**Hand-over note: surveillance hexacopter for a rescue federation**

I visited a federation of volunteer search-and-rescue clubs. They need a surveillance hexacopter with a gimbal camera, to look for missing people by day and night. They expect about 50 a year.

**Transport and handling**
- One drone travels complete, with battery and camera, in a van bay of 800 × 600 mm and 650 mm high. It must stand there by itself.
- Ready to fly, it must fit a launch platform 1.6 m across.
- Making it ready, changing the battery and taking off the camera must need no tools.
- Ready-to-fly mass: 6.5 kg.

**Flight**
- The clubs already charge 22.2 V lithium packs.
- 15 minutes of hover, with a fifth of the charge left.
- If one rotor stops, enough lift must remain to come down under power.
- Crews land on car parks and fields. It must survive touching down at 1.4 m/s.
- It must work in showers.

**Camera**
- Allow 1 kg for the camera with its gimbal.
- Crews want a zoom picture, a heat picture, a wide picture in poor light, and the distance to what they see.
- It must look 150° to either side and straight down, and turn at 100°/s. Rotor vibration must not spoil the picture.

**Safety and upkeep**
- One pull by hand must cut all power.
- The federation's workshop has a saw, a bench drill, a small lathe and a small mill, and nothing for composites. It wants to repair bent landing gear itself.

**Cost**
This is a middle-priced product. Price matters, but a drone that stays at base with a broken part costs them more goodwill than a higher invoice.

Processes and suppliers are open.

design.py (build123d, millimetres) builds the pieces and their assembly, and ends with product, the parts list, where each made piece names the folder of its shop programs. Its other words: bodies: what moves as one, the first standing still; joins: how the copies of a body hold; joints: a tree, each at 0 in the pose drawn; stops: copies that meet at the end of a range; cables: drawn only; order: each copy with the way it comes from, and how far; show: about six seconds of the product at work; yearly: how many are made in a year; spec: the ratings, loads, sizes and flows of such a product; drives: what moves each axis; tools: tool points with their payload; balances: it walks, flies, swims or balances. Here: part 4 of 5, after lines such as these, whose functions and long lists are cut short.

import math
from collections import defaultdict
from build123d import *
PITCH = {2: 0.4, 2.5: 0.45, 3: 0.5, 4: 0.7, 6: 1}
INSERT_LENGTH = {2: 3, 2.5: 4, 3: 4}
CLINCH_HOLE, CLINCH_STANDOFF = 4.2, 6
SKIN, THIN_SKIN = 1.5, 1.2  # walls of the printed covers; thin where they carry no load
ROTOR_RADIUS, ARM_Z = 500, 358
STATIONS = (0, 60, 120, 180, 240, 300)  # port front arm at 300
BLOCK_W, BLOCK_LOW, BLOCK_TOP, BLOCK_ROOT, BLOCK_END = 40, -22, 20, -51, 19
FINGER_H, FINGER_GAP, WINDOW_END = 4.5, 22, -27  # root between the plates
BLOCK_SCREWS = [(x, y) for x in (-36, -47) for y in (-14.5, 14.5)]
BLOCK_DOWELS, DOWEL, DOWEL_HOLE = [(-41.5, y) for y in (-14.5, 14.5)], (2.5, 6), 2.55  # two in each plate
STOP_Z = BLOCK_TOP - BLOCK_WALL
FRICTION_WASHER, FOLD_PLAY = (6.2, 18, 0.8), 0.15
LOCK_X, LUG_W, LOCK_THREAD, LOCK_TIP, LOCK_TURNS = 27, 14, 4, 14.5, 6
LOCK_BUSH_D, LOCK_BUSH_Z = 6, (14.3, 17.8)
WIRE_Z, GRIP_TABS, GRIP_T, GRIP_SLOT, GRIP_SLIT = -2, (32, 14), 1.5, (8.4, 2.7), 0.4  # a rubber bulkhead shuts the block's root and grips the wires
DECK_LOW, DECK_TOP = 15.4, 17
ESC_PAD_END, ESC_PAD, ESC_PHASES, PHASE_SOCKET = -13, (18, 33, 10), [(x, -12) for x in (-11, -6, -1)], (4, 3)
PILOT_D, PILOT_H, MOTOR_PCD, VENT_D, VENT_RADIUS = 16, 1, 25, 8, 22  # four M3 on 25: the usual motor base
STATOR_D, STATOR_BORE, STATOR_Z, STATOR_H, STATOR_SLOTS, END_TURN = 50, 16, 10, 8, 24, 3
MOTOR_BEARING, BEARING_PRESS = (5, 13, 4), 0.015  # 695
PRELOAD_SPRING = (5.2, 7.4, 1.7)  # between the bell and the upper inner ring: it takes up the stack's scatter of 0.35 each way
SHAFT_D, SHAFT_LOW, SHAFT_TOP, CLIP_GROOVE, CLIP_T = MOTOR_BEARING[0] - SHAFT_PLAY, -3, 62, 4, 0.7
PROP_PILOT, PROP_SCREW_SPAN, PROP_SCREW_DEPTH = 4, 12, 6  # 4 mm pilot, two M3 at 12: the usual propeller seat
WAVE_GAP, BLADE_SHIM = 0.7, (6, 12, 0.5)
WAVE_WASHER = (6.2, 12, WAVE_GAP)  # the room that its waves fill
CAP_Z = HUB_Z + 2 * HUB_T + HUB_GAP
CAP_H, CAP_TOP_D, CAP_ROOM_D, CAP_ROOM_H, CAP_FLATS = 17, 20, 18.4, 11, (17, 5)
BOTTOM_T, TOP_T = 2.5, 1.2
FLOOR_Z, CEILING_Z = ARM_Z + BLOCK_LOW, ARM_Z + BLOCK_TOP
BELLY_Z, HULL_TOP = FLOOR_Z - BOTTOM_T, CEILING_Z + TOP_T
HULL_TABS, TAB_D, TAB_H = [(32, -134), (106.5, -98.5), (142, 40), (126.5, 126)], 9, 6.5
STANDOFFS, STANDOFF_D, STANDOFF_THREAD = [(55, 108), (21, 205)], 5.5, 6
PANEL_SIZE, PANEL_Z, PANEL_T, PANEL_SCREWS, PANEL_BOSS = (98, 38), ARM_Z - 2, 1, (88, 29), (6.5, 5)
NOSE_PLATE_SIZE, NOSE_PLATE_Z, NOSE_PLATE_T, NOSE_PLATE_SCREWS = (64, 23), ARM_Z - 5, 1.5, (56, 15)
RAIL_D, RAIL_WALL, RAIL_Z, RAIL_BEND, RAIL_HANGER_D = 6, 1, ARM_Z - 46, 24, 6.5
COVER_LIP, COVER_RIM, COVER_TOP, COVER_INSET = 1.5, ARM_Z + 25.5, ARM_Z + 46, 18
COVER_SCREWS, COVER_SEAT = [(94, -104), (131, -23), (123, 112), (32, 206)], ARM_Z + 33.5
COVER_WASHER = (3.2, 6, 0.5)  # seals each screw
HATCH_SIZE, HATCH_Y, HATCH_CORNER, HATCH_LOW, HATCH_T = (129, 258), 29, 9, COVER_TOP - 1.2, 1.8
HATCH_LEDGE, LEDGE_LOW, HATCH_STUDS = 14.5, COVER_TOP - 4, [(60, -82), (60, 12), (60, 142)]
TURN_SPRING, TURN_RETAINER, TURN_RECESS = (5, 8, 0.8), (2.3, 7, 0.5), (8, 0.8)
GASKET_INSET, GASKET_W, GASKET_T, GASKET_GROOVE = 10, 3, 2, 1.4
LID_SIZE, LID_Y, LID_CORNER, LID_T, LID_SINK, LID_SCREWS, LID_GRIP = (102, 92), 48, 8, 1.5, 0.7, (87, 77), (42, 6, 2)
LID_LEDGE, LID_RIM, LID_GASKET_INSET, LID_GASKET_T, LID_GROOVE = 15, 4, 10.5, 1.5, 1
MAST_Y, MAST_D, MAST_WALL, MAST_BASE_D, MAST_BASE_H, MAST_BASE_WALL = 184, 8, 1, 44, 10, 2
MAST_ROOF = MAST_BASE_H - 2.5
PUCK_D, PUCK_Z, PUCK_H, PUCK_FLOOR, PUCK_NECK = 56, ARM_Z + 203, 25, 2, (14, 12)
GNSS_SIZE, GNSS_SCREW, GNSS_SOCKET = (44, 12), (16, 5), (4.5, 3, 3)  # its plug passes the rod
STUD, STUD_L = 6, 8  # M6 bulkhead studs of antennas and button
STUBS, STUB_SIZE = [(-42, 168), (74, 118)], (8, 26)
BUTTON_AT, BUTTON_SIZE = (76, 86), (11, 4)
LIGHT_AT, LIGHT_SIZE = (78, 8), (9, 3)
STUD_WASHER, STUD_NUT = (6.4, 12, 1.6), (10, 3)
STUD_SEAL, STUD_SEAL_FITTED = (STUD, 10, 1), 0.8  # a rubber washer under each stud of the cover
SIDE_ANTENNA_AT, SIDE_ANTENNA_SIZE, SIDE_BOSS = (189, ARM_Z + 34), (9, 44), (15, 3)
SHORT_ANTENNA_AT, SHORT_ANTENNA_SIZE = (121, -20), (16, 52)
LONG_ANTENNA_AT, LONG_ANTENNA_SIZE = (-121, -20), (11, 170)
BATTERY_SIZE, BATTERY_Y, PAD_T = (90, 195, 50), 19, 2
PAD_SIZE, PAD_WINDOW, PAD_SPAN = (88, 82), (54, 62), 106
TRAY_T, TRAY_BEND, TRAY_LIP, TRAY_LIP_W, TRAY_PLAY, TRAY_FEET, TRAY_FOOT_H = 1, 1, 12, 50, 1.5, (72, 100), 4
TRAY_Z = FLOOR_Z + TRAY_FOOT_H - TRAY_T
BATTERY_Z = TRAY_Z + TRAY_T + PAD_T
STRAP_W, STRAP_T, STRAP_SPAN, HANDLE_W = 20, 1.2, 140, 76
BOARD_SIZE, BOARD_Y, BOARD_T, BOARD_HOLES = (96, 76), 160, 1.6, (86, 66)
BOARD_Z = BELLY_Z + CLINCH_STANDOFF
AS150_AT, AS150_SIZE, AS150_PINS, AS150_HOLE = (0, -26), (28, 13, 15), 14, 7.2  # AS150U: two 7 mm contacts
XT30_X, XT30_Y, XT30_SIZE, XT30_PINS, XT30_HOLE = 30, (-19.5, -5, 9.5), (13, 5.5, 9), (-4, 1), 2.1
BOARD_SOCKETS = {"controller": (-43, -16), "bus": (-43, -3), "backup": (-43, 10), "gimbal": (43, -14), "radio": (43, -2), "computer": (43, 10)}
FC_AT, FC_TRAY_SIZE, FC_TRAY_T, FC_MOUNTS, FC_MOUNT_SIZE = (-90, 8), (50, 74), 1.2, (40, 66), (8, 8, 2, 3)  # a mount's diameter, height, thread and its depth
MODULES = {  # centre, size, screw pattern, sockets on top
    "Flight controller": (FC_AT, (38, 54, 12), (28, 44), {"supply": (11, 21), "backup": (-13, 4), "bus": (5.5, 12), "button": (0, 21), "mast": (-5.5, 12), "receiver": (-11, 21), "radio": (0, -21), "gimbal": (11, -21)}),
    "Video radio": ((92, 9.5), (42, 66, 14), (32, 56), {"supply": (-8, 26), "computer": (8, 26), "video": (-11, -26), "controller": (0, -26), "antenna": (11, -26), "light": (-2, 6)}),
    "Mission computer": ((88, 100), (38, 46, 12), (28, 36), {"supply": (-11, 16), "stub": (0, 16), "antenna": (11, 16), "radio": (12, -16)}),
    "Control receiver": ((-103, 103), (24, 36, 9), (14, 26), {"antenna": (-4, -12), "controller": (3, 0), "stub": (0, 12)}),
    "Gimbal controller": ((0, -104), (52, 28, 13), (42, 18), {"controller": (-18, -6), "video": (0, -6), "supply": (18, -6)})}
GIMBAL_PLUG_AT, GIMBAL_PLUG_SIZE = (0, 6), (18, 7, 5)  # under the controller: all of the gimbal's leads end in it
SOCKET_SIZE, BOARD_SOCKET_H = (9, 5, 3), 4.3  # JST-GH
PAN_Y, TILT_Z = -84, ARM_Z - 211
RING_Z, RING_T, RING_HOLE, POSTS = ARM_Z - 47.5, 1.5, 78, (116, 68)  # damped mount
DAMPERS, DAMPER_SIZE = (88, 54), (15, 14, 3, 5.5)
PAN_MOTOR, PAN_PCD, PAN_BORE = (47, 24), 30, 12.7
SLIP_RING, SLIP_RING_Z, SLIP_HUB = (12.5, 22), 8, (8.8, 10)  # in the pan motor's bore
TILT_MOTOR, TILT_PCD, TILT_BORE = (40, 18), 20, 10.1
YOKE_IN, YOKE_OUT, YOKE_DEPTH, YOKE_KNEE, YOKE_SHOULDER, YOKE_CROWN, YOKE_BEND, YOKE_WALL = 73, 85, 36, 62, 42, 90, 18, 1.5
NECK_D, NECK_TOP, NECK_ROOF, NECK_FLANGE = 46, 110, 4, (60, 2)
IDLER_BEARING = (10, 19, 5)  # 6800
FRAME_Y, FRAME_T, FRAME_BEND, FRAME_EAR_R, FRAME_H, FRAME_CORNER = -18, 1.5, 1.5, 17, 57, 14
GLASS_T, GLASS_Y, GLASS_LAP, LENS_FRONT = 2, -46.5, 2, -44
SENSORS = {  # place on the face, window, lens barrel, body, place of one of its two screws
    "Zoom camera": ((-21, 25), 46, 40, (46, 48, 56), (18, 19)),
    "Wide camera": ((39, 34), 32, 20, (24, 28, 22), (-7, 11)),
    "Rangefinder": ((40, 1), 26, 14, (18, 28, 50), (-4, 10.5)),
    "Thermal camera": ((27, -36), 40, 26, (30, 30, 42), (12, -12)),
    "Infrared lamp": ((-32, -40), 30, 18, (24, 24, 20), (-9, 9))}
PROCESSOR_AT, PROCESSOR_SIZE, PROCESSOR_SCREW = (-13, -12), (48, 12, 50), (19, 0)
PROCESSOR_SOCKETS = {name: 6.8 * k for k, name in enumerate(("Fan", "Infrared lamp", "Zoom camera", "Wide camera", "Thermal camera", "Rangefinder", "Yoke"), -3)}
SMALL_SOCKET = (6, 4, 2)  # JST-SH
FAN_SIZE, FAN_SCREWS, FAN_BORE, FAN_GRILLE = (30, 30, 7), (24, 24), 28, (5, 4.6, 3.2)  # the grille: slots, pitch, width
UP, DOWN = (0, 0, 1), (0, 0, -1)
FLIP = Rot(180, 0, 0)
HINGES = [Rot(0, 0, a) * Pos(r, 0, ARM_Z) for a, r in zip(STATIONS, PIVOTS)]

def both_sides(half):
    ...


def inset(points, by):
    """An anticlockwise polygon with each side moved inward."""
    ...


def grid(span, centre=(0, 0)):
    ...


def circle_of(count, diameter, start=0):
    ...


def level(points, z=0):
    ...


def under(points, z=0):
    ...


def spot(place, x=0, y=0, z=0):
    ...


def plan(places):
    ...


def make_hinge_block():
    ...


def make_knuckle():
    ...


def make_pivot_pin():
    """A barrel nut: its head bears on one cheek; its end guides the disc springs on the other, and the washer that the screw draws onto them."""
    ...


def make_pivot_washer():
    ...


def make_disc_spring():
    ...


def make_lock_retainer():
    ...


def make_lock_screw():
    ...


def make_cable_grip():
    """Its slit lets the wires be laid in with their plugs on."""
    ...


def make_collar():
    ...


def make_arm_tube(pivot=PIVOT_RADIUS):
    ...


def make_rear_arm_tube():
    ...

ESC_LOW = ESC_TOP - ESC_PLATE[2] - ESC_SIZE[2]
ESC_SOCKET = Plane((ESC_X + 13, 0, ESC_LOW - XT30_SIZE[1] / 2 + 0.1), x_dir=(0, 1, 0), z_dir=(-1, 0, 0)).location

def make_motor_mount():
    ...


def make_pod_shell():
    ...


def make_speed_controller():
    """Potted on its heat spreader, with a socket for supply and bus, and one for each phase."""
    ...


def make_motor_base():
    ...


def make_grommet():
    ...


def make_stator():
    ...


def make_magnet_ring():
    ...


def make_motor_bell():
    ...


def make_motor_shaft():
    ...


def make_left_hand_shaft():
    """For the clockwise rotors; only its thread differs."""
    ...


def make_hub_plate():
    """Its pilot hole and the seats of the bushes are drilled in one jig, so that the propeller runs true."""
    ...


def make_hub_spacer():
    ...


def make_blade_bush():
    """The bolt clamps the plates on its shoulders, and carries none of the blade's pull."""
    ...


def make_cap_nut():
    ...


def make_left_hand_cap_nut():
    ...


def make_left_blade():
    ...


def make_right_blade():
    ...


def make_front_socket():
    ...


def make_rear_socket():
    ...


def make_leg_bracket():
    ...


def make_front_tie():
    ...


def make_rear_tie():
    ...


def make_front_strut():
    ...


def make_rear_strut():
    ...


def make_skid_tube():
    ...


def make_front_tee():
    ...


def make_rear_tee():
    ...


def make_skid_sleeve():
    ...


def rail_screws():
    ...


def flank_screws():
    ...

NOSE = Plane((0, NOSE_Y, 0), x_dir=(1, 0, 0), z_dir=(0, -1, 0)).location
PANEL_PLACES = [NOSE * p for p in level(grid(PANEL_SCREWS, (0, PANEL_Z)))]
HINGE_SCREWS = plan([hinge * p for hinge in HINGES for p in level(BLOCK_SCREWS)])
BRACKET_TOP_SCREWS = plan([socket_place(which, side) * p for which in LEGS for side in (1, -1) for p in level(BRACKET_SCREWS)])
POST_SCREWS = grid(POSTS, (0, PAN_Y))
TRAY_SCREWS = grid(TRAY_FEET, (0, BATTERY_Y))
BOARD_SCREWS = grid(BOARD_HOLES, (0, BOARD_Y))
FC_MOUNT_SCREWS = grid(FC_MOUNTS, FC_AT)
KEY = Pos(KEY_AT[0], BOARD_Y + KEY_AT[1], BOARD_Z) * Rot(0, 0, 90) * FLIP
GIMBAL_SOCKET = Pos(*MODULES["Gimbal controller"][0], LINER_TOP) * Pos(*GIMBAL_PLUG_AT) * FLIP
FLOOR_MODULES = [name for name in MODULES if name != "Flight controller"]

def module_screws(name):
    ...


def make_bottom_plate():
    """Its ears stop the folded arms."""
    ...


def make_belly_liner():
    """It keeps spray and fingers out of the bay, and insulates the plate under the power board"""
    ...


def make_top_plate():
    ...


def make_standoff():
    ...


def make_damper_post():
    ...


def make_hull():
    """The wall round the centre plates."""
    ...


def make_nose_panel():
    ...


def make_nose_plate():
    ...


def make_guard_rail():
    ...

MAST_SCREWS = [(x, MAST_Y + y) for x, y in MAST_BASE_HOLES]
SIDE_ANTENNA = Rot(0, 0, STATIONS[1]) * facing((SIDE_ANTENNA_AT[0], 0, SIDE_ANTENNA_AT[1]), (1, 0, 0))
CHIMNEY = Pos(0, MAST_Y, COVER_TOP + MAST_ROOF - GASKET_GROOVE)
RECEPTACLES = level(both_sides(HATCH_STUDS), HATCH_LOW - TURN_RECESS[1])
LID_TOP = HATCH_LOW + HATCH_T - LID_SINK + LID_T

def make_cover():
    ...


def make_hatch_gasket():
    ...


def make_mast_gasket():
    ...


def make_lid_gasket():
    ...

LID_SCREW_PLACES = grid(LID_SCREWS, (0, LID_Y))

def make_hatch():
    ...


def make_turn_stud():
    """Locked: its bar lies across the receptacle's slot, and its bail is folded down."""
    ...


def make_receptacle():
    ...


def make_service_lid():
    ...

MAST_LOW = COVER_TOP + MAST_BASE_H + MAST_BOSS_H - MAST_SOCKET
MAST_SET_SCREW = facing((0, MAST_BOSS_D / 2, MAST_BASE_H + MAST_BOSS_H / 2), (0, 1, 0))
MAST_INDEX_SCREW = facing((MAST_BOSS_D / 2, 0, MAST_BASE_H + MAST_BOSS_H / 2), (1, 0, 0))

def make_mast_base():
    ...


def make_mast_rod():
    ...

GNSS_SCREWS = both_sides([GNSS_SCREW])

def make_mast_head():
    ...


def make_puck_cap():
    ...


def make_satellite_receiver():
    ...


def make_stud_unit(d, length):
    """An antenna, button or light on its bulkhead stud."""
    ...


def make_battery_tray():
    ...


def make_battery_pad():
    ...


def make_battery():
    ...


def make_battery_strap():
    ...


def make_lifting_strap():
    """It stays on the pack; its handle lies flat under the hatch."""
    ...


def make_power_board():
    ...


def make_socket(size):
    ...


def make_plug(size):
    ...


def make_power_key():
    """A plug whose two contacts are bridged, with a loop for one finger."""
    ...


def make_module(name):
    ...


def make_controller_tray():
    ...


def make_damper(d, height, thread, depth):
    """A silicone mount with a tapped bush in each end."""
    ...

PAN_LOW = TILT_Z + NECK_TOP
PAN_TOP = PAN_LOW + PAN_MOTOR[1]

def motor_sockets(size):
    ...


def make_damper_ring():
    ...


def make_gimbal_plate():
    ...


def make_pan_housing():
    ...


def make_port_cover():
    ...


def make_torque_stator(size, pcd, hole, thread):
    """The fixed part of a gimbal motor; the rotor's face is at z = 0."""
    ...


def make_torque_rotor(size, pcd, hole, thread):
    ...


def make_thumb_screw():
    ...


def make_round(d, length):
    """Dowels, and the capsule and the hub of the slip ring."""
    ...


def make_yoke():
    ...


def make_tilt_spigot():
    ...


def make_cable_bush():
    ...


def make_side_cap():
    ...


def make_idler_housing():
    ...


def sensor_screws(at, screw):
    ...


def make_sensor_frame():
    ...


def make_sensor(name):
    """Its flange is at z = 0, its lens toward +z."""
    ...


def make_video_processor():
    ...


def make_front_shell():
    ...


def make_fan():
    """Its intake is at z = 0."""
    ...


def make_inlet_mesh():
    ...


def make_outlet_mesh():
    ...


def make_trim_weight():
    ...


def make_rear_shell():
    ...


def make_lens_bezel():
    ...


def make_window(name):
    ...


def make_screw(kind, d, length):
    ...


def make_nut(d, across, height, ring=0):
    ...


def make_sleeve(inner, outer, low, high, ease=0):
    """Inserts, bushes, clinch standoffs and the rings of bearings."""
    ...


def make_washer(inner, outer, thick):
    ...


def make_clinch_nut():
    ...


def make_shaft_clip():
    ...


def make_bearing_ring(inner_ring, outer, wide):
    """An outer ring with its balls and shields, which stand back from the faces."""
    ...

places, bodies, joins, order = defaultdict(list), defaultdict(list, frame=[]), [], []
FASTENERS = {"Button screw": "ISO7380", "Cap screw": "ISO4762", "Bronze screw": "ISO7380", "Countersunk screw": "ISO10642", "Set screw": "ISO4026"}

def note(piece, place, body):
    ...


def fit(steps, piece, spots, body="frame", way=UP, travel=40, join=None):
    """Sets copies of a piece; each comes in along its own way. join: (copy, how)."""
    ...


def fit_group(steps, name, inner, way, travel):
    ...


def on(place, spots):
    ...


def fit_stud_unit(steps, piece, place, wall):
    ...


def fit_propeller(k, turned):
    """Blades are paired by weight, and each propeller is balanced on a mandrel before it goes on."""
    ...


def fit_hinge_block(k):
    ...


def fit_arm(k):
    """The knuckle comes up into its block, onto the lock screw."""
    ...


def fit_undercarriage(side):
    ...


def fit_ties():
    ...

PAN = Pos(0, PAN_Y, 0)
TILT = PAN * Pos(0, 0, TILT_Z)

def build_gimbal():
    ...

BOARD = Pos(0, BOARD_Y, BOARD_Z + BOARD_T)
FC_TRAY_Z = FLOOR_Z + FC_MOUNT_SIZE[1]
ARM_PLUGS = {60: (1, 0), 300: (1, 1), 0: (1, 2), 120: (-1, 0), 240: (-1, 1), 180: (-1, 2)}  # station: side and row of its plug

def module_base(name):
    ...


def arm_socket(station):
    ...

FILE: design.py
def fit_electronics():
    board_steps, tray_steps, controller_steps = [], [], []
    board = fit(board_steps, "Power board", Pos(0, BOARD_Y, BOARD_Z))
    sockets = fit(board_steps, "Arm socket", [arm_socket(a) for a in STATIONS], join=(board, "solder"))
    fit(board_steps, "Battery socket", BOARD * Pos(*AS150_AT), join=(board, "solder"))
    fit(board_steps, "Key socket", KEY, join=(board, "solder"))
    fit_group(order, "power board", board_steps, UP, 80)
    fit(order, "Button screw M3x6", level(BOARD_SCREWS, BOARD_Z + BOARD_T), travel=80)
    for station, socket in zip(STATIONS, sockets):
        fit(order, "Arm plug", arm_socket(station) * Pos(0, 0, XT30_SIZE[2]), travel=70, join=(socket, "press"))
    for name in FLOOR_MODULES:
        fit(order, name, module_base(name), travel=80)
        fit(order, "Button screw M2.5x6", under(module_screws(name), BELLY_Z))
    fit(controller_steps, "Controller tray", Pos(*FC_AT, FC_TRAY_Z))
    fit(controller_steps, "Flight controller", module_base("Flight controller"))
    fit(controller_steps, "Button screw M2.5x6", under(module_screws("Flight controller"), FC_TRAY_Z))
    fit(controller_steps, "Controller damper", level(FC_MOUNT_SCREWS, FLOOR_Z), way=DOWN)
    fit(controller_steps, "Cap screw M2x4", level(FC_MOUNT_SCREWS, FC_TRAY_Z + FC_TRAY_T))
    fit_group(order, "flight controller", controller_steps, UP, 80)
    fit(order, "Cap screw M2x5", under(FC_MOUNT_SCREWS, BELLY_Z))
    tray = fit(tray_steps, "Battery tray", Pos(0, BATTERY_Y, TRAY_Z))
    fit(tray_steps, "Tray standoff M3", under(TRAY_SCREWS, TRAY_Z + TRAY_T), way=DOWN, join=(tray, "press"))
    fit(tray_steps, "Battery pad", [Pos(0, BATTERY_Y + s * PAD_SPAN / 2, TRAY_Z + TRAY_T) for s in (1, -1)], join=(tray, "glue"))
    fit_group(order, "battery tray", tray_steps, UP, 80)
    fit(order, "Button screw M3x6", under(TRAY_SCREWS, BELLY_Z))
    fit_stud_unit(order, "Short antenna", Pos(*SHORT_ANTENNA_AT, BELLY_Z) * FLIP, BOTTOM_T)
    fit_stud_unit(order, "Long antenna", Pos(*LONG_ANTENNA_AT, BELLY_Z) * FLIP, BOTTOM_T)


def build_cover():
    steps, puck_steps = [], []
    cover = fit(steps, "Cover", Pos())
    fit(steps, "Receptacle", RECEPTACLES, join=(cover, "press"))
    fit(steps, "Insert M2.5", level(MAST_SCREWS, COVER_TOP + MAST_ROOF), join=(cover, "press"))
    fit(steps, "Hatch gasket", Pos(0, 0, HATCH_LOW - GASKET_GROOVE), join=(cover, "glue"))
    fit(steps, "Mast gasket", CHIMNEY, join=(cover, "glue"))
    for piece, at in (*[("Stub antenna", at) for at in STUBS], ("Arming button", BUTTON_AT), ("Link light", LIGHT_AT)):
        fit(steps, "Stud seal", Pos(*at, COVER_TOP))
        fit_stud_unit(steps, piece, Pos(*at, COVER_TOP + STUD_SEAL_FITTED), THIN_SKIN + STUD_SEAL_FITTED)
    fit(steps, "Thin nut M6", SIDE_ANTENNA * Pos(0, 0, -SIDE_BOSS[1]) * FLIP, travel=14)
    fit(steps, "Stud seal", SIDE_ANTENNA)
    fit(steps, "Side antenna", SIDE_ANTENNA * Pos(0, 0, STUD_SEAL_FITTED))
    base, puck = Pos(0, MAST_Y, COVER_TOP), Pos(0, MAST_Y, PUCK_Z)
    foot = fit(steps, "Mast base", base)
    fit(steps, "Button screw M2.5x6", level(MAST_SCREWS, COVER_TOP + MAST_BASE_H))
    rod = fit(steps, "Mast rod", Pos(0, MAST_Y, MAST_LOW) * Rot(0, -90, 0), way=(1, 0, 0), join=(foot, "glue"))  # the epoxy seals the socket
    fit(steps, "Set screw M3x4", base * MAST_INDEX_SCREW)
    fit(steps, "Set screw M3x3", base * MAST_SET_SCREW)
    # the puck is bonded shut, and is changed with its rod, base and lead
    head = fit(puck_steps, "Mast head", puck, join=(rod, "glue"))
    fit(puck_steps, "Satellite receiver", puck * Pos(0, 0, PUCK_FLOOR))
    fit(puck_steps, "Button screw M2.5x6", on(puck, under(GNSS_SCREWS)))
    fit(puck_steps, "Puck cap", puck * Pos(0, 0, PUCK_FLOOR), join=(head, "glue"))
    fit_group(steps, "puck", puck_steps, UP, 40)
    return steps

def build_aircraft():
    # centre frame
    plate = fit(order, "Bottom plate", Pos(0, 0, BELLY_Z))
    fit(order, "Clinch standoff M3", level(BOARD_SCREWS, BELLY_Z), way=DOWN, join=(plate, "press"))
    fit(order, "Belly liner", Pos(0, 0, FLOOR_Z), join=(plate, "glue"))
    for k, hinge in enumerate(HINGES, 1):
        fit_group(order, f"hinge {k}", fit_hinge_block(k), UP, 40)
        fit(order, "Button screw M3x8", on(hinge, under(BLOCK_SCREWS, BELLY_Z - ARM_Z)))
    for point in both_sides(STANDOFFS):
        fit(order, "Standoff", Pos(*point, FLOOR_Z))
        fit(order, "Button screw M3x6", under([point], BELLY_Z))
    fit(order, "Damper post", level(POST_SCREWS, RING_Z + RING_T), way=DOWN)
    fit(order, "Button screw M3x6", level(POST_SCREWS, FLOOR_Z), travel=80)
    # hull and undercarriage
    steps = []
    hull = fit(steps, "Hull", Pos())
    fit(steps, "Insert M3", level(both_sides(HULL_TABS), BELLY_Z), travel=60, join=(hull, "press"))
    fit(steps, "Insert M2", under(rail_screws(), RAIL_Z + RAIL_D / 2) + PANEL_PLACES + flank_screws(), join=(hull, "press"))
    fit(steps, "Cap screw M2x4", flank_screws())
    fit_group(order, "hull", steps, DOWN, 90)
    fit(order, "Button screw M3x6", level(both_sides(HULL_TABS), FLOOR_Z), travel=80)
    for side in (1, -1):
        fit_undercarriage(side)
    fit_ties()
    fit(order, "Guard rail", Pos(0, 0, RAIL_Z), way=(0, -1, 0), travel=60)
    fit(order, "Cap screw M2x10", under(rail_screws(), RAIL_Z - RAIL_D / 2))
    # arms and electronics
    rotors = [fit_arm(k) for k in range(1, len(STATIONS) + 1)]
    fit_electronics()
    steps, plate_screws = [], grid(NOSE_PLATE_SCREWS, (0, NOSE_PLATE_Z))
    fit(steps, "Nose panel", NOSE * Pos(0, PANEL_Z, 0))
    fit(steps, "Nose plate", NOSE * Pos(0, NOSE_PLATE_Z, PANEL_T))
    fit(steps, "Cap screw M2x5", on(NOSE, level(plate_screws, PANEL_T + NOSE_PLATE_T)))
    fit(steps, "Nut M2", on(NOSE, under(plate_screws)))
    fit_group(order, "nose panel", steps, (0, -1, 0), 40)
    fit(order, "Cap screw M2x4", [p * Pos(0, 0, PANEL_T) for p in PANEL_PLACES])
    # top plate and cover
    steps = []
    top = fit(steps, "Top plate", Pos(0, 0, CEILING_Z))
    fit(steps, "Clinch nut M3", under(both_sides(COVER_SCREWS), CEILING_Z), join=(top, "press"))
    fit_group(order, "top plate", steps, UP, 80)
    fit(order, "Button screw M3x6", level(HINGE_SCREWS + BRACKET_TOP_SCREWS + both_sides(STANDOFFS), HULL_TOP), travel=60)
    fit_group(order, "cover", build_cover(), UP, 80)
    fit(order, "Cover washer", level(both_sides(COVER_SCREWS), COVER_SEAT))
    fit(order, "Cap screw M3x16", level(both_sides(COVER_SCREWS), COVER_SEAT + COVER_WASHER[2]))
    # the camera comes off with one plug and four thumb screws
    fit(order, "Gimbal plug", GIMBAL_SOCKET * Pos(0, 0, GIMBAL_PLUG_SIZE[2]), join=("Gimbal controller-1", "press"))
    fit_group(order, "gimbal", build_gimbal(), DOWN, 50)
    for place in under(POST_SCREWS, RING_Z):
        order.append({"put": [note("Thumb screw", place, "frame")], "path": [[0, 0, -10], [0, math.copysign(40, place.position.Y - PAN_Y), 0], [0, 0, -100]]})
    # battery, hatch and propellers; the power key goes in last and comes out first
    steps = []
    pack = fit(steps, "Battery", Pos(0, BATTERY_Y, BATTERY_Z))
    fit(steps, "Lifting strap", Pos(0, BATTERY_Y, BATTERY_Z), way=(0, 1, 0), travel=120, join=(pack, "glue"))
    fit_group(order, "battery", steps, UP, 80)
    for s in (1, -1):
        strap = note("Battery strap", Pos(0, BATTERY_Y + s * STRAP_SPAN / 2, TRAY_Z), "frame")
        order.append({"put": [strap], "in_place": "threaded"})
        joins.extend([strap, held, "tie"] for held in (pack, "Battery tray-1"))
    fit(order, "Battery plug", BOARD * Pos(*AS150_AT, AS150_SIZE[2]), travel=70, join=("Battery socket-1", "press"))
    steps = []
    hatch = fit(steps, "Hatch", Pos(0, 0, HATCH_LOW))
    fit(steps, "Insert M2", level(LID_SCREW_PLACES, LID_TOP - LID_T), join=(hatch, "press"))
    fit(steps, "Lid gasket", Pos(0, 0, LID_TOP - LID_T - LID_GROOVE), join=(hatch, "glue"))
    fit(steps, "Service lid", Pos(0, 0, LID_TOP - LID_T))
    fit(steps, "Cap screw M2x5", level(LID_SCREW_PLACES, LID_TOP))
    # each stud is pushed through its retaining washer once, and from then on comes off with the hatch
    retainers = fit(order, "Stud retainer", RECEPTACLES, travel=15)
    fit_group(order, "hatch", steps, UP, 60)
    for k, place in enumerate(level(both_sides(HATCH_STUDS), HATCH_LOW + HATCH_T), 1):
        fit(order, "Stud spring", place, travel=15)
        stud = note("Quarter-turn stud", place * Pos(0, 0, TURN_SPRING[2]), "frame")
        order.append({"put": [stud], "turn": {"at": list(place.position), "axis": list(UP), "angle": 90}, "from": list(UP), "travel": 15})
        joins.extend([stud, held, "snap"] for held in (f"Receptacle-{k}", retainers[k - 1]))
    for k, turned in enumerate(rotors, 1):
        fit_propeller(k, turned)
    fit(order, "Power key", KEY * Pos(0, 0, AS150_SIZE[2]), join=("Key socket-1", "press"))
    return rotors


ROTORS = build_aircraft()


def copies(piece, shape):
    return [place * shape for place in places[piece]]


def screws(piece):
    kind, size = piece.rsplit(" M", 1)
    d, length = map(float, size.split("x"))
    return copies(piece, make_screw(FASTENERS[kind], d, length))


# ================================================================ cables: all run inside
# Rails
#   pack, 22.2 V, 43 A in hover, 135 A at full thrust from a fresh pack: Battery with its 150 A fuse, two 8 AWG leads, plug and Power key of 150 A each, shunt on the Power board.
#   The Power key under the tail is in series with the pack's plus: pulled by hand, it cuts every drive and rail. It is out whenever the hatch is open.
#   5 V, 2 A, twice: two converters, each with its own fuse and cable, feed the two inputs of the Flight controller (with Control receiver, Satellite receiver and Arming button): 0.7 A.
#   5 V, 2 A: a third fused converter feeds the Mission computer alone: 0.6 A, 1.6 A in a burst.
#   12 V, 2 A: fused converter on the Power board; feeds Video radio (with Link light).
#   gimbal, 22.2 V, 1.7 A peak: its own fuse on the Power board, two contacts a pole; feeds Gimbal controller, which drives both motors and gives the head 12 V.
# Drives and inputs
#   rotors 1 to 6, 20 A peak, 22 A from a fresh pack, where the controllers limit it: a 30 A fuse each on the Power board, 16 AWG pair and CAN lead with an XT30(2+2) plug at both ends, Speed controller 50 A in the pod, three phase leads on bullet plugs. No brake; it senses the induced voltage.
#   pan motor and encoder: Gimbal controller, through the Gimbal plug. Tilt motor, its encoder and the head: the same, and then through the slip ring.
#   Cameras, rangefinder, lamp and Head fan: Video processor, whose lead is a sleeved bundle of micro-coax that twists over 80 mm of the tilt axis.
#   Arming button: safety input of the Flight controller; it and the radio's stop command disarm all six speed controllers over CAN.
#   pack current and voltage: amplifier and divider on the Power board, in the Flight controller's supply cable.
LEAD_D, ARM_WIRE_D, SIGNAL_D, MOTOR_LEAD_D, COAX_D, UMBILICAL_D, BEND = 5, 2.8, 2.2, 1.6, 1.2, 3, 3.5
LOW_LANE, CROSS_LANE, POWER_LANE, HIGH_LANE, LOFT_LANE = (ARM_Z + z for z in (2, 6, 12, 17, 28))
ARM_WIRES = [(-3, ARM_WIRE_D, "red rubber"), (0, ARM_WIRE_D, "black rubber"), (2.8, SIGNAL_D, "white rubber")]
ARM_LANES = {0: [(60, BOARD_Y + XT30_Y[2]), (73, 122), (73, 0)], 1: [(51, BOARD_Y + XT30_Y[1]), (63, 122), (63, -109)]}  # side and front arm, along the battery
cables = []


def route(body, d, corners):
    """Points and directions along straight runs that are joined by bends."""
    points = [Vector(p) for p in corners]
    ways = [(b - a).normalized() for a, b in zip(points, points[1:])]
    stations = [(points[0], ways[0])]
    for point, before, after in zip(points[1:], ways, ways[1:]):
        half = math.radians(before.get_angle(after)) / 2
        reach = BEND * d * math.tan(half)
        apex = [(point + (after - before).normalized() * reach * math.tan(half / 2), (before + after).normalized())] if half > math.pi / 8 else []
        stations += [(point - before * reach, before), *apex, (point + after * reach, after)]
    stations.append((points[-1], ways[-1]))
    apart = [here for here, following in zip(stations, stations[1:]) if (following[0] - here[0]).length > 0.5]
    return [[body, [round(v, 3) for v in point], [round(v, 4) for v in way]] for point, way in [*apart, stations[-1]]]


def cable(d, finish, *runs):
    """Each run is a body and its corners; between two runs the cable hangs free."""
    cables.append({"d": d, "finish": finish, "through": [point for body, corners in runs for point in route(body, d, corners)]})


def socket_of(name, which):
    centre, size, span, sockets = MODULES[name]
    return spot(module_base(name), *sockets[which], size[2] + SOCKET_SIZE[2])


def board_socket(which):
    return spot(BOARD, *BOARD_SOCKETS[which], BOARD_SOCKET_H)


def bridge(start, end, height, *between, d=SIGNAL_D, finish="grey rubber"):
    """A cable between two upright sockets, laid at a height."""
    start, end = Vector(start), Vector(end)
    between = [Vector(*p, height) if len(p) == 2 else Vector(p) for p in between]
    cable(d, finish, ("frame", [start, (start.X, start.Y, height), *between, (end.X, end.Y, between[-1].Z if between else height), end]))


def wire_arm(k, station, hinge):
    side, row = ARM_PLUGS[station]
    plug, pod = spot(arm_socket(station), z=2 * XT30_SIZE[2]), Rot(0, 0, station) * Pos(ROTOR_RADIUS, 0, ARM_Z)
    height, (end, _, low) = POWER_LANE if row else HIGH_LANE, spot(ESC_SOCKET, z=2 * XT30_SIZE[2])
    lane = [(side * x, y) for x, y in ARM_LANES[2 - row]] if row else [(plug.Y / math.tan(math.radians(station)), plug.Y)]
    if row == 2:
        lane += plan([hinge * Pos(BLOCK_ROOT - 8, 0, 0)])
    line = [(0, plug.Y), (plug.X, plug.Y), *lane, *plan([hinge * Pos(x, 0, 0) for x in (WINDOW_END - 6, -22, 0)])]
    for by, d, finish in ARM_WIRES:
        first, *run, dip, last = inset(line, by)[1:-1]
        inside = [(*first, plug.Z), *[(*p, height) for p in (first, *run)], (*dip, ARM_Z + WIRE_Z), (*last, ARM_Z + WIRE_Z)]
        along = [spot(hinge, 14, by, -7.5), spot(hinge, 60, by, -7.5), spot(pod, -70, by, low), spot(pod, end, by, low)]
        cable(d, finish, ("frame", inside), (f"arm {k}", along))
    for phase, (x, y) in zip(ESC_PHASES, sorted(circle_of(3, 2.4, 90))):
        corners = [(*phase, ESC_LOW - PHASE_SOCKET[1]), (*phase, -12), (x, VENT_RADIUS + y, -12), (x, VENT_RADIUS + y, DECK_TOP + STATOR_Z - END_TURN)]
        cable(2, "black rubber", (f"arm {k}", [spot(pod, *p) for p in corners]))


def wire_gimbal():
    middle, back = (YOKE_IN + YOKE_OUT) / 2, FRAME_Y + FRAME_T + SMALL_SOCKET[2]
    crown, plug = YOKE_CROWN + middle - YOKE_IN, spot(GIMBAL_SOCKET, z=2 * GIMBAL_PLUG_SIZE[2])

    def processor_socket(which, y=back + PROCESSOR_SIZE[2]):
        return spot(TILT, PROCESSOR_AT[0] + PROCESSOR_SOCKETS[which], y, PROCESSOR_AT[1])

    def arch(side, y):
        corners = [(1.6, NECK_TOP + SLIP_RING_Z - SLIP_HUB[1]), (1.6, crown), (YOKE_SHOULDER + 1, crown), (middle, YOKE_KNEE + 1), (middle + 1.5, 30)]
        return [spot(TILT, side * x, y, z) for x, z in corners]

    # loops in the pan housing let the gimbal come down far enough to pull its plug
    loop = [(24, -10), (23, 22), (0, 22), (0, 0)]
    bridge(plug + (2, 0), spot(PAN, z=PAN_LOW + SLIP_RING_Z + SLIP_RING[1]), plug.Z - 12, *[(x, PAN_Y + y) for x, y in loop[:-1]], d=UMBILICAL_D)
    for x, (end, _) in zip((-3, -6), motor_sockets(PAN_MOTOR)):
        bridge(plug + (x, 0), spot(PAN, end, 0, PAN_TOP - SMALL_SOCKET[2]), plug.Z - 25, (-12, PAN_Y + 2 - x), (math.copysign(3, end) - 9, PAN_Y + 24), (end * 1.3, PAN_Y + 14), d=MOTOR_LEAD_D)
    for y, _ in motor_sockets(TILT_MOTOR):
        cable(MOTOR_LEAD_D, "grey rubber", ("yoke", [*arch(1, math.copysign(1, y)), spot(TILT, middle + 6, y), spot(TILT, YOKE_IN - SMALL_SOCKET[2], y)]))
    inside = [spot(TILT, *p) for p in ((6, 0, -1.5), (21, 0, -1.5), (21, 25, PROCESSOR_AT[1]), (24, 46, PROCESSOR_AT[1]))]
    cable(SIGNAL_D, "grey rubber", ("yoke", [*arch(-1, 0), spot(TILT, -middle - 5.8), spot(TILT, -YOKE_IN - 2)]), ("head", [*inside, processor_socket("Yoke", 46), processor_socket("Yoke")]))
    slack = [spot(TILT, *p) for p in ((-40, 41, 0), (-22, 45, 8), (-FAN_SIZE[0] / 2 - 6, 56, 0), (-FAN_SIZE[0] / 2, 56, 0))]
    cable(COAX_D, "red rubber", ("head", [processor_socket("Fan"), processor_socket("Fan", 41), *slack]))
    for name, ((x, z), window, barrel, size, screw) in SENSORS.items():
        turn = back + max(size[2], PROCESSOR_SIZE[2]) + 4.5
        cable(COAX_D, "white rubber", ("head", [processor_socket(name), processor_socket(name, turn), spot(TILT, x, turn, z), spot(TILT, x, back + size[2], z)]))


def wire_body():
    controller, radio, computer, receiver, gimbal = ({which: socket_of(name, which) for which in MODULES[name][3]} for name in MODULES)
    plug, under_cover, over_belly = spot(BOARD, *AS150_AT, 2 * AS150_SIZE[2]), COVER_TOP + STUD_SEAL_FITTED - STUD_L, BELLY_Z + STUD_L
    for side, finish in ((1, "red rubber"), (-1, "black rubber")):  # the pack's leads sweep out to its corners, with slack to pull the plug
        x, bend = AS150_PINS / 2, BEND * LEAD_D
        corners = [(x, plug.Y, 0), (x, plug.Y, bend), (x + 2 * bend, plug.Y, bend), (x + 2 * bend, BATTERY_Y + BATTERY_SIZE[1] / 2, bend)]
        cable(LEAD_D, finish, ("frame", [(side * x, y, plug.Z + z) for x, y, z in corners]))
    bridge(controller["supply"], board_socket("controller"), POWER_LANE - 1, (-79, 60), (-79, 90, LOW_LANE), (-79, 120, LOW_LANE))
    bridge(controller["bus"], board_socket("bus"), POWER_LANE - 1, (-84.5, 60), (-84.5, 90, LOW_LANE), (-84.5, 124, LOW_LANE))
    bridge(controller["backup"], board_socket("backup"), POWER_LANE - 1, (-108, 38), (-91, 52), (-91, 90, LOW_LANE), (-91, 126, LOW_LANE))
    bridge(board_socket("gimbal"), gimbal["supply"], LOW_LANE, (61, 125), (61, -92))
    bridge(board_socket("radio"), radio["supply"], LOW_LANE + 1, (66, 128), (66, 55))
    bridge(board_socket("computer"), computer["supply"], LOW_LANE, (66, 146))
    bridge(controller["receiver"], receiver["controller"], POWER_LANE + 3, (-97, 62))
    bridge(controller["mast"], (0, MAST_Y, PUCK_Z + PUCK_FLOOR + GNSS_SOCKET[2]), LOFT_LANE, (-95.5, 104))
    bridge(controller["button"], (*BUTTON_AT, under_cover), HIGH_LANE, (-90, 123), (BUTTON_AT[0], 123))
    bridge(controller["radio"], radio["controller"], HIGH_LANE, (-76, -36), (-76, -74), (-60, -88), (60, -88), (76, -74), (76, -36))
    bridge(controller["gimbal"], gimbal["controller"], POWER_LANE - 1, (-73, -40), (-73, -75, LOW_LANE), (-50, -100, LOW_LANE))
    bridge(gimbal["video"], radio["video"], CROSS_LANE, (73, -82), (73, -40))
    bridge(radio["computer"], computer["radio"], LOW_LANE + 1, (94, 62))
    coax = {"d": COAX_D, "finish": "black rubber"}
    bridge(radio["antenna"], (*SHORT_ANTENNA_AT, over_belly), LOW_LANE, **coax)
    bridge(receiver["antenna"], (*LONG_ANTENNA_AT, over_belly), LOW_LANE - 4, (-107, 74), (LONG_ANTENNA_AT[0], 48), **coax)
    # every lead to the cover has slack to lift it and reach the plugs
    bridge(receiver["stub"], (*STUBS[0], under_cover), LOFT_LANE - 3, (-70, 70), (-54, 80), **coax)
    bridge(computer["stub"], (*STUBS[1], under_cover), LOFT_LANE - 3, (92, 62), (62, 62), **coax)
    for aside, finish in ((Vector(0, 0.8), "red rubber"), (Vector(0, -0.8), "black rubber")):
        bridge(radio["light"] + aside, Vector(*LIGHT_AT, under_cover) + aside, LOFT_LANE - 3, *[(x + s * aside.Y, -50 + aside.Y) for x, s in ((92, -1), (70, 1))], d=COAX_D, finish=finish)
    start = computer["antenna"]
    cable(*coax.values(), ("frame", [start, *[(x, y, SIDE_ANTENNA_AT[1]) for x, y in ((start.X, start.Y), (106, 60), (84, 60))], spot(SIDE_ANTENNA, z=-30), spot(SIDE_ANTENNA, z=STUD_SEAL_FITTED - STUD_L)]))


for arm in zip(range(1, 7), STATIONS, HINGES):
    wire_arm(*arm)
wire_gimbal()
wire_body()

if __name__ == "__main__":
    assembly = Compound(children=[
        *copies("Bottom plate", make_bottom_plate()),  # Bottom plate
        *copies("Belly liner", make_belly_liner()),  # Belly liner
        *copies("Clinch standoff M3", make_sleeve(3, CLINCH_HOLE, 0, CLINCH_STANDOFF)),  # Clinch standoff M3
        *copies("Motor mount", make_motor_mount()),  # Motor mount
        *copies("Motor base", make_motor_base()),  # Motor base
        *copies("Motor bearing outer ring", make_bearing_ring(7.6, *MOTOR_BEARING[1:])),  # Motor bearing outer ring
        *copies("Motor bearing inner ring", make_sleeve(5, 7.6, 0, 4, -0.2)),  # Motor bearing inner ring
        *copies("Stator", make_stator()),  # Stator
        *copies("Motor bell", make_motor_bell()),  # Motor bell
        *copies("Magnet ring", make_magnet_ring()),  # Magnet ring
        *copies("Motor shaft", make_motor_shaft()),  # Motor shaft
        *copies("Preload spring", make_washer(*PRELOAD_SPRING)),  # Preload spring
        *copies("Shaft clip", make_shaft_clip()),  # Shaft clip
        *copies("Grommet", make_grommet()),  # Grommet
        *copies("Collar", make_collar()),  # Collar
        *copies("Arm tube", make_arm_tube()),  # Arm tube
        *copies("Pod shell", make_pod_shell()),  # Pod shell
        *copies("Speed controller", make_speed_controller()),  # Speed controller
        *copies("Knuckle", make_knuckle()),  # Knuckle
        *copies("Hinge block", make_hinge_block()),  # Hinge block
        *copies("Cable grip", make_cable_grip()),  # Cable grip
        *copies("Pivot pin", make_pivot_pin()),  # Pivot pin
        *copies("Pivot washer", make_pivot_washer()),  # Pivot washer
        *copies("Disc spring", make_disc_spring()),  # Disc spring
        *copies("Friction washer", make_washer(*FRICTION_WASHER)),  # Friction washer
        *copies("Dowel", make_round(*DOWEL)),  # Dowel
        *copies("Lock retainer", make_lock_retainer()),  # Lock retainer
        *copies("Lock screw", make_lock_screw()),  # Lock screw
        *copies("Lock bush", make_sleeve(LOCK_THREAD, LOCK_BUSH_D, *LOCK_BUSH_Z)),  # Lock bush
        *copies("Left-hand shaft", make_left_hand_shaft()),  # Left-hand shaft
        *copies("Rear arm tube", make_rear_arm_tube()),  # Rear arm tube
        *copies("Standoff", make_standoff()),  # Standoff
        *copies("Hull", make_hull()),  # Hull
        *copies("Insert M3", make_sleeve(3, 4, -INSERT_LENGTH[3], 0)),  # Insert M3
        *copies("Insert M2", make_sleeve(2, 3, -INSERT_LENGTH[2], 0)),  # Insert M2
        *copies("Front socket", make_front_socket()),  # Front socket
        *copies("Leg bracket", make_leg_bracket()),  # Leg bracket
        *copies("Front strut", make_front_strut()),  # Front strut
        *copies("Lock nut M3", make_nut(3, 5.5, 2.4, 1.6)),  # Lock nut M3
        *copies("Front tee", make_front_tee()),  # Front tee
        *copies("Rear socket", make_rear_socket()),  # Rear socket
        *copies("Rear strut", make_rear_strut()),  # Rear strut
        *copies("Rear tee", make_rear_tee()),  # Rear tee
        *copies("Skid tube", make_skid_tube()),  # Skid tube
        *copies("Skid sleeve", make_skid_sleeve()),  # Skid sleeve
        *copies("Front tie", make_front_tie()),  # Front tie
        *copies("Rear tie", make_rear_tie()),  # Rear tie
        *copies("Guard rail", make_guard_rail()),  # Guard rail
        *copies("Power board", make_power_board()),  # Power board
        *copies("Arm socket", make_socket(XT30_SIZE)),  # Arm socket
        *copies("Battery socket", make_socket(AS150_SIZE)),  # Battery socket
        *copies("Key socket", make_socket(AS150_SIZE)),  # Key socket
        *copies("Power key", make_power_key()),  # Power key
        *copies("Arm plug", make_plug(XT30_SIZE)),  # Arm plug
        *copies("Video radio", make_module("Video radio")),  # Video radio
        *copies("Mission computer", make_module("Mission computer")),  # Mission computer
        *copies("Control receiver", make_module("Control receiver")),  # Control receiver
        *copies("Gimbal controller", make_module("Gimbal controller")),  # Gimbal controller
        *copies("Gimbal plug", make_plug(GIMBAL_PLUG_SIZE)),  # Gimbal plug
        *copies("Controller tray", make_controller_tray()),  # Controller tray
        *copies("Flight controller", make_module("Flight controller")),  # Flight controller
        *copies("Controller damper", make_damper(*FC_MOUNT_SIZE)),  # Controller damper
        *copies("Battery tray", make_battery_tray()),  # Battery tray
        *copies("Tray standoff M3", make_sleeve(3, CLINCH_HOLE, 0, TRAY_FOOT_H)),  # Tray standoff M3
        *copies("Battery pad", make_battery_pad()),  # Battery pad
        *copies("Short antenna", make_stud_unit(*SHORT_ANTENNA_SIZE)),  # Short antenna
        *copies("Washer M6", make_washer(*STUD_WASHER)),  # Washer M6
        *copies("Thin nut M6", make_nut(STUD, *STUD_NUT)),  # Thin nut M6
        *copies("Long antenna", make_stud_unit(*LONG_ANTENNA_SIZE)),  # Long antenna
        *copies("Pan housing", make_pan_housing()),  # Pan housing
        *copies("Port cover", make_port_cover()),  # Port cover
        *copies("Yoke", make_yoke()),  # Yoke
        *copies("Insert M2.5", make_sleeve(2.5, 3.5, -INSERT_LENGTH[2.5], 0)),  # Insert M2.5
        *copies("Pan motor rotor", make_torque_rotor(PAN_MOTOR, PAN_PCD, PAN_BORE, 3)),  # Pan motor rotor
        *copies("Pan motor stator", make_torque_stator(PAN_MOTOR, PAN_PCD, PAN_BORE, 3)),  # Pan motor stator
        *copies("Slip ring capsule", make_round(*SLIP_RING)),  # Slip ring capsule
        *copies("Slip ring hub", make_round(*SLIP_HUB)),  # Slip ring hub
        *copies("Sensor frame", make_sensor_frame()),  # Sensor frame
        *copies("Tilt motor rotor", make_torque_rotor(TILT_MOTOR, TILT_PCD, TILT_BORE, 2.5)),  # Tilt motor rotor
        *copies("Tilt motor stator", make_torque_stator(TILT_MOTOR, TILT_PCD, TILT_BORE, 2.5)),  # Tilt motor stator
        *copies("Idler housing", make_idler_housing()),  # Idler housing
        *copies("Idler bearing outer ring", make_bearing_ring(12.9, *IDLER_BEARING[1:])),  # Idler bearing outer ring
        *copies("Idler bearing inner ring", make_sleeve(10, 12.9, 0, 5, -0.2)),  # Idler bearing inner ring
        *copies("Zoom camera", make_sensor("Zoom camera")),  # Zoom camera
        *copies("Wide camera", make_sensor("Wide camera")),  # Wide camera
        *copies("Rangefinder", make_sensor("Rangefinder")),  # Rangefinder
        *copies("Thermal camera", make_sensor("Thermal camera")),  # Thermal camera
        *copies("Infrared lamp", make_sensor("Infrared lamp")),  # Infrared lamp
        *copies("Video processor", make_video_processor()),  # Video processor
        *copies("Front shell", make_front_shell()),  # Front shell
        *copies("Zoom camera window", make_window("Zoom camera")),  # Zoom camera window
        *copies("Wide camera window", make_window("Wide camera")),  # Wide camera window
        *copies("Rangefinder window", make_window("Rangefinder")),  # Rangefinder window
        *copies("Thermal camera window", make_window("Thermal camera")),  # Thermal camera window
        *copies("Infrared lamp window", make_window("Infrared lamp")),  # Infrared lamp window

        *copies("Lens bezel", make_lens_bezel()),  # Lens bezel
        *copies("Nut M2", make_nut(2, 4, 1.6)),  # Nut M2
        *copies("Rear shell", make_rear_shell()),  # Rear shell
        *copies("Trim weight", make_trim_weight()),  # Trim weight
        *copies("Head fan", make_fan()),  # Head fan
        *copies("Inlet mesh", make_inlet_mesh()),  # Inlet mesh
        *copies("Outlet mesh", make_outlet_mesh()),  # Outlet mesh
        *copies("Tilt spigot", make_tilt_spigot()),  # Tilt spigot
        *copies("Cable bush", make_cable_bush()),  # Cable bush
        *copies("Side cap", make_side_cap()),  # Side cap
        *copies("Damper ring", make_damper_ring()),  # Damper ring
        *copies("Gimbal damper", make_damper(*DAMPER_SIZE)),  # Gimbal damper
        *copies("Damper post", make_damper_post()),  # Damper post
        *copies("Thumb screw", make_thumb_screw()),  # Thumb screw
        *copies("Gimbal plate", make_gimbal_plate()),  # Gimbal plate
        *copies("Nose panel", make_nose_panel()),  # Nose panel
        *copies("Nose plate", make_nose_plate()),  # Nose plate
        *copies("Top plate", make_top_plate()),  # Top plate
        *copies("Clinch nut M3", make_clinch_nut()),  # Clinch nut M3
        *copies("Cover", make_cover()),  # Cover
        *copies("Hatch gasket", make_hatch_gasket()),  # Hatch gasket
        *copies("Mast gasket", make_mast_gasket()),  # Mast gasket
        *copies("Stud seal", make_washer(*STUD_SEAL)),  # Stud seal
        *copies("Cover washer", make_washer(*COVER_WASHER)),  # Cover washer
        *copies("Stub antenna", make_stud_unit(*STUB_SIZE)),  # Stub antenna
        *copies("Arming button", make_stud_unit(*BUTTON_SIZE)),  # Arming button
        *copies("Link light", make_stud_unit(*LIGHT_SIZE)),  # Link light
        *copies("Side antenna", make_stud_unit(*SIDE_ANTENNA_SIZE)),  # Side antenna
        *copies("Mast base", make_mast_base()),  # Mast base
        *copies("Mast rod", make_mast_rod()),  # Mast rod
        *copies("Mast head", make_mast_head()),  # Mast head
        *copies("Satellite receiver", make_satellite_receiver()),  # Satellite receiver
        *copies("Puck cap", make_puck_cap()),  # Puck cap
        *copies("Battery", make_battery()),  # Battery
        *copies("Battery strap", make_battery_strap()),  # Battery strap
        *copies("Lifting strap", make_lifting_strap()),  # Lifting strap
        *copies("Battery plug", make_plug(AS150_SIZE)),  # Battery plug
        *copies("Hatch", make_hatch()),  # Hatch
        *copies("Quarter-turn stud", make_turn_stud()),  # Quarter-turn stud
        *copies("Stud spring", make_washer(*TURN_SPRING)),  # Stud spring
        *copies("Stud retainer", make_washer(*TURN_RETAINER)),  # Stud retainer
        *copies("Receptacle", make_receptacle()),  # Receptacle
        *copies("Lid gasket", make_lid_gasket()),  # Lid gasket
        *copies("Service lid", make_service_lid()),  # Service lid
        *copies("Hub plate", make_hub_plate()),  # Hub plate
        *copies("Left blade", make_left_blade()),  # Left blade
        *copies("Hub spacer", make_hub_spacer()),  # Hub spacer
        *copies("Blade bush", make_blade_bush()),  # Blade bush
        *copies("Wave washer M6", make_washer(*WAVE_WASHER)),  # Wave washer M6
        *copies("Blade shim", make_washer(*BLADE_SHIM)),  # Blade shim
        *copies("Cap nut", make_cap_nut()),  # Cap nut
        *copies("Right blade", make_right_blade()),  # Right blade
        *copies("Left-hand cap nut", make_left_hand_cap_nut()),  # Left-hand cap nut
        *screws("Bronze screw M2.5x12"),  # Bronze screw M2.5x12
        *screws("Bronze screw M3x5"),  # Bronze screw M3x5
        *screws("Button screw M2.5x10"),  # Button screw M2.5x10
        *screws("Button screw M2.5x4"),  # Button screw M2.5x4
        *screws("Button screw M2.5x6"),  # Button screw M2.5x6
        *screws("Button screw M3x10"),  # Button screw M3x10
        *screws("Button screw M3x5"),  # Button screw M3x5
        *screws("Button screw M3x6"),  # Button screw M3x6
        *screws("Button screw M3x8"),  # Button screw M3x8
        *screws("Button screw M4x10"),  # Button screw M4x10
        *screws("Cap screw M2.5x8"),  # Cap screw M2.5x8
        *screws("Cap screw M2x10"),  # Cap screw M2x10
        *screws("Cap screw M2x30"),  # Cap screw M2x30
        *screws("Cap screw M2x4"),  # Cap screw M2x4
        *screws("Cap screw M2x5"),  # Cap screw M2x5
        *screws("Cap screw M2x6"),  # Cap screw M2x6
        *screws("Cap screw M3x12"),  # Cap screw M3x12
        *screws("Cap screw M3x14"),  # Cap screw M3x14
        *screws("Cap screw M3x16"),  # Cap screw M3x16
        *screws("Cap screw M3x25"),  # Cap screw M3x25
        *screws("Cap screw M3x30"),  # Cap screw M3x30
        *screws("Countersunk screw M3x8"),  # Countersunk screw M3x8
        *screws("Set screw M3x3"),  # Set screw M3x3
        *screws("Set screw M3x4"),  # Set screw M3x4
    ])

ALUMINIUM, STRONG_ALUMINIUM, SHEET_ALUMINIUM = "aluminium 6061-T6", "aluminium 7075-T6", "aluminium 5052-H32"
BLACK, CARBON, GREY, BRONZE = "#1b1b1d anodised", "#222325 anodised", "#3a3b3e anodised", "#c08a56 anodised"
BLACK_PAINT, GREY_PAINT, BLACK_PLASTIC = "#1b1b1d paint", "#3a3b3e paint", "#1b1b1d plastic"
MADE = {
    (ALUMINIUM, CARBON): ["Arm tube", "Rear arm tube", "Mast rod"],
    (STRONG_ALUMINIUM, CARBON): ["Bottom plate", "Top plate", "Front strut", "Rear strut", "Skid tube", "Front tie", "Rear tie"],
    (ALUMINIUM, BLACK): ["Knuckle", "Collar", "Motor mount", "Motor base", "Motor bell", "Hub spacer", "Cap nut", "Left-hand cap nut",
                         "Front socket", "Rear socket", "Nose panel", "Mast base", "Controller tray", "Damper ring", "Gimbal plate", "Side cap"],
    (ALUMINIUM, GREY): ["Nose plate"],
    (ALUMINIUM, "aluminium"): ["Standoff", "Damper post", "Tilt spigot", "Idler housing"],
    (STRONG_ALUMINIUM, BRONZE): ["Pivot pin", "Pivot washer"],
    (STRONG_ALUMINIUM, BLACK): ["Hinge block", "Hub plate", "Blade bush"],
    (STRONG_ALUMINIUM, "aluminium"): ["Leg bracket"],
    (SHEET_ALUMINIUM, "aluminium"): ["Battery tray", "Sensor frame", "Guard rail", "Port cover"],
    ("brass C360", "brass"): ["Trim weight"],
    ("stainless steel 420", "stainless steel"): ["Motor shaft", "Left-hand shaft"],
    ("PA12", BLACK_PAINT): ["Hull", "Pod shell", "Front tee", "Rear tee", "Mast head", "Puck cap", "Pan housing", "Yoke", "Front shell", "Rear shell", "Lens bezel"],
    ("PA12", GREY_PAINT): ["Cover", "Hatch", "Service lid"],
    ("PA6-GF30", "#2c2d30 plastic"): ["Left blade", "Right blade"],
    ("PC V0", BLACK_PLASTIC): ["Belly liner"],
    ("rubber EPDM", "black rubber"): ["Skid sleeve", "Cable grip"],
    ("foam", "black foam"): ["Hatch gasket", "Lid gasket", "Mast gasket", "Battery pad"],
    ("FR4", "green"): ["Power board"]}


def thread(d, start, end, male=False, pitch=None):
    return {"male": male, "d": d, "pitch": pitch or PITCH[d], "from": list(start), "to": list(end)}


def tapped_at(d, points, start, end):
    return [thread(d, (x, y, start), (x, y, end)) for x, y in points]


def unit(name, grams, finish=BLACK_PLASTIC, material="ABS", threads=()):
    return {"bought": name, "grams": grams, "finish": finish, "material": material, **({"threads": list(threads)} if threads else {})}


def module(piece, name, grams, finish=BLACK):
    return unit(name, grams, finish, ALUMINIUM, tapped_at(2.5, grid(MODULES[piece][2]), 0, 6))


def sensor(piece, name, grams):
    return unit(name, grams, BLACK, ALUMINIUM, tapped_at(2, sensor_screws((0, 0), SENSORS[piece][4]), 0, -5))


def damper(name, grams, size):
    _, height, d, depth = size
    return unit(name, grams, "#39414d rubber", "silicone", [thread(d, (0, 0, 0), (0, 0, depth)), thread(d, (0, 0, height), (0, 0, height - depth))])


def stud_unit(name, grams, finish=BLACK_PLASTIC):
    return unit(name, grams, finish, "brass C360", [thread(STUD, (0, 0, 0), (0, 0, -STUD_L), True)])


PAN_MOTOR_NAME = "hollow-shaft gimbal torque motor 47 x 24, 12 V 1.5 A, with preloaded bearings and magnetic encoder"
TILT_MOTOR_NAME = "hollow-shaft gimbal torque motor 40 x 18, 12 V 1 A, with preloaded bearings and magnetic encoder"
SLIP_RING_NAME = "capsule slip ring 12.5 x 22, 18 ways of 2 A, for 100 Mbit Ethernet"
LOCK_NAME = "captive spring-ejected thumb screw M4, stainless, with knurled knob, nylon patch and press-in retainer"
ROTOR_MOTOR_NAME = "frameless outrunner motor 5008, 24 slots, 28 poles, 330 rpm/V, 25 V 22 A"
pieces = {name: {"folder": name.lower().replace(" ", "_").replace("-", "_"), "material": material, "finish": finish} for (material, finish), names in MADE.items() for name in names}
pieces["Motor shaft"]["threads"] = pieces["Left-hand shaft"]["threads"] = [thread(PROP_PILOT, (0, 0, SHAFT_TOP), (0, 0, CAP_Z + CAP_ROOM_H - 2), True)]
pieces["Cap nut"]["threads"] = pieces["Left-hand cap nut"]["threads"] = [thread(PROP_PILOT, (0, 0, CAP_ROOM_H), (0, 0, CAP_H))]
pieces |= {name: {"bought": f"{FASTENERS[kind]} M{size}", "finish": "brass" if kind == "Bronze screw" else "blackened steel"}
           for name in places if (kind := name.rsplit(" M", 1)[0]) in FASTENERS for size in name.rsplit(" M", 1)[1:]}
pieces |= {f"Insert M{d}": {"bought": f"INSERT M{d}x{length}"} for d, length in INSERT_LENGTH.items()}
pieces |= {f"{name} window": unit(f"{'germanium' if name == 'Thermal camera' else 'coated glass'} window {window} x {GLASS_T}", round(window ** 2 * GLASS_T * (0.0042 if name == "Thermal camera" else 0.002), 1), "#14282b plastic", "glass")
           for name, (at, window, *_) in SENSORS.items()}
pieces |= {
    "Lock nut M3": {"bought": "ISO10511 M3", "finish": "blackened steel"},
    "Nut M2": {"bought": "ISO4032 M2"},
    "Washer M6": {"bought": "ISO7089 M6"},
    "Thin nut M6": {"bought": "ISO4035 M6"},
    "Clinch nut M3": {"bought": "CLINCH M3"},
    "Clinch standoff M3": {"bought": f"STANDOFF M3x{CLINCH_STANDOFF}"},
    "Tray standoff M3": {"bought": f"STANDOFF M3x{TRAY_FOOT_H}"},
    "Dowel": {"bought": "ISO2338 {}x{}".format(*DOWEL)},
    "Wave washer M6": unit("light wave spring washer 6.2 x 12 x 0.2, free 1.4, 25 N at 0.7", 0.13, "stainless steel", "stainless spring steel 301"),
    "Blade shim": unit("nylon shim washer 6 x 12 x 0.5", 0.05, material="PA6"),
    "Friction washer": unit("fibre friction washer 6.2 x 18 x 0.8, ground to 0.02", 0.24, material="phenolic laminate"),
    "Disc spring": unit("disc spring DIN 2093 A 12.5 x 6.2 x 0.7, 670 N at a height of 0.78", 0.5, "blackened steel", "stainless spring steel 301"),
    "Preload spring": unit("crest-to-crest wave spring 7.4 x 5.2, free 3, 15 N at 1.7", 0.1, "stainless steel", "stainless spring steel 301"),
    "Lock retainer": unit(LOCK_NAME, 1.6, "blackened steel", "stainless steel 303"),
    "Lock screw": unit(LOCK_NAME, 3, "blackened steel", "stainless steel 303", [thread(LOCK_THREAD, (0, 0, LOCK_TIP), (0, 0, STOP_Z + 1), True)]),
    "Lock bush": unit("threaded bush M4 in M6, 3.5 long, stainless", 0.35, "stainless steel", "stainless steel 303",
                      [thread(d, *[(0, 0, z) for z in LOCK_BUSH_Z], male) for d, male in ((LOCK_THREAD, False), (LOCK_BUSH_D, True))]),
    "Thumb screw": unit("knurled thumb screw M3 x 6 with aluminium head and nylon patch", 1.1, BLACK, "stainless steel 303", [thread(3, (0, 0, 0), (0, 0, -STANDOFF_THREAD), True)]),
    "Quarter-turn stud": unit("captive quarter-turn stud 3 with folding bail", 0.9, "stainless steel", "stainless steel 303"),
    "Stud spring": unit("wave spring washer 5 x 8 x 0.2, free 1.8, 20 N at 0.8", 0.05, "stainless steel", "stainless spring steel 301"),
    "Stud retainer": {**unit("split nylon retaining washer 2.3 x 7 x 0.5 for quarter-turn studs", 0.02, material="PA6"), "flexible": True},
    "Stud seal": unit("EPDM sealing washer 6 x 10 x 1", 0.06, "black rubber", "rubber EPDM"),
    "Cover washer": unit("nylon sealing washer 3.2 x 6 x 0.5", 0.01, material="PA6"),
    "Receptacle": unit("melt-in quarter-turn receptacle 6 x 5.5 with sprung detent", 0.6, "brass", "brass C360"),
    "Shaft clip": {"bought": f"DIN6799 {CLIP_GROOVE}"},
    "Motor bearing inner ring": {"bought": "BEARING 695"},
    "Motor bearing outer ring": {"bought": "BEARING 695"},
    "Idler bearing inner ring": {"bought": "BEARING 6800"},
    "Idler bearing outer ring": {"bought": "BEARING 6800"},
    "Stator": unit(ROTOR_MOTOR_NAME, 64, "copper", "copper"),
    "Magnet ring": unit(ROTOR_MOTOR_NAME, 42, "blackened steel", "mild steel S235"),
    "Speed controller": unit("potted brushless speed controller 6S 50 A, CAN, on a heat spreader, with XT30(2+2) and bullet sockets", 32, BLACK, ALUMINIUM),
    "Battery": unit("lithium battery pack 6S 22.2 V 16 Ah 15C with 150 A fuse, protection board and thermistor", 1900, "#2a3550 plastic"),
    "Battery strap": {**unit("hook-and-loop strap 20 x 350", 6, "black fabric", "fabric"), "flexible": True},
    "Lifting strap": {**unit("webbing sling 20 x 290 with sewn handle", 5, "black fabric", "fabric"), "flexible": True},
    **dict.fromkeys(("Battery socket", "Key socket"), unit("AS150U board socket with 7 mm contacts, 150 A", 11, "yellow plastic", "brass C360")),
    "Power key": unit("AS150U anti-spark loop key with 7 mm contacts, 150 A", 18, "#a3201a plastic", "PA6"),
    "Gimbal plug": unit("latching plug, 26 ways of 2 A", 1.2, material="PA6"),
    "Slip ring capsule": unit(SLIP_RING_NAME, 7),
    "Slip ring hub": unit(SLIP_RING_NAME, 2),
    "Head fan": unit("fan 30 x 30 x 7, 5 V 0.5 W, IP55, blowing inward", 7, threads=tapped_at(2.5, grid(FAN_SCREWS), 0, FAN_SIZE[2])),
    "Inlet mesh": unit("water-repellent filter mesh for a 30 mm fan", 0.1, "black fabric", "fabric"),
    "Outlet mesh": unit("water-repellent filter mesh 34 x 15", 0.1, "black fabric", "fabric"),
    "Battery plug": unit("AS150U plug with 7 mm contacts, 150 A", 13, "yellow plastic", "PA6"),
    "Arm socket": unit("XT30(2+2) board socket, 15 A, 30 A peak", 1.2, "yellow plastic", "brass C360"),
    "Arm plug": unit("XT30(2+2) plug, 15 A, 30 A peak", 1.4, "yellow plastic", "PA6"),
    "Flight controller": module("Flight controller", "flight controller 5 V 2.5 W, with two supply inputs on ideal diodes, two inertial sensors, barometer and buzzer", 40, "#d06a1c paint"),
    "Video radio": module("Video radio", "video and telemetry radio 12 V 5 W", 55),
    "Mission computer": module("Mission computer", "mission computer with LTE and Wi-Fi modems 5 V 3 W", 30),
    "Control receiver": module("Control receiver", "dual-band control receiver 5 V 0.5 W", 8),
    "Gimbal controller": module("Gimbal controller", "two-axis gimbal controller 14 to 26 V, 1.5 A an axis, with a 12 V 1 A camera supply", 24),
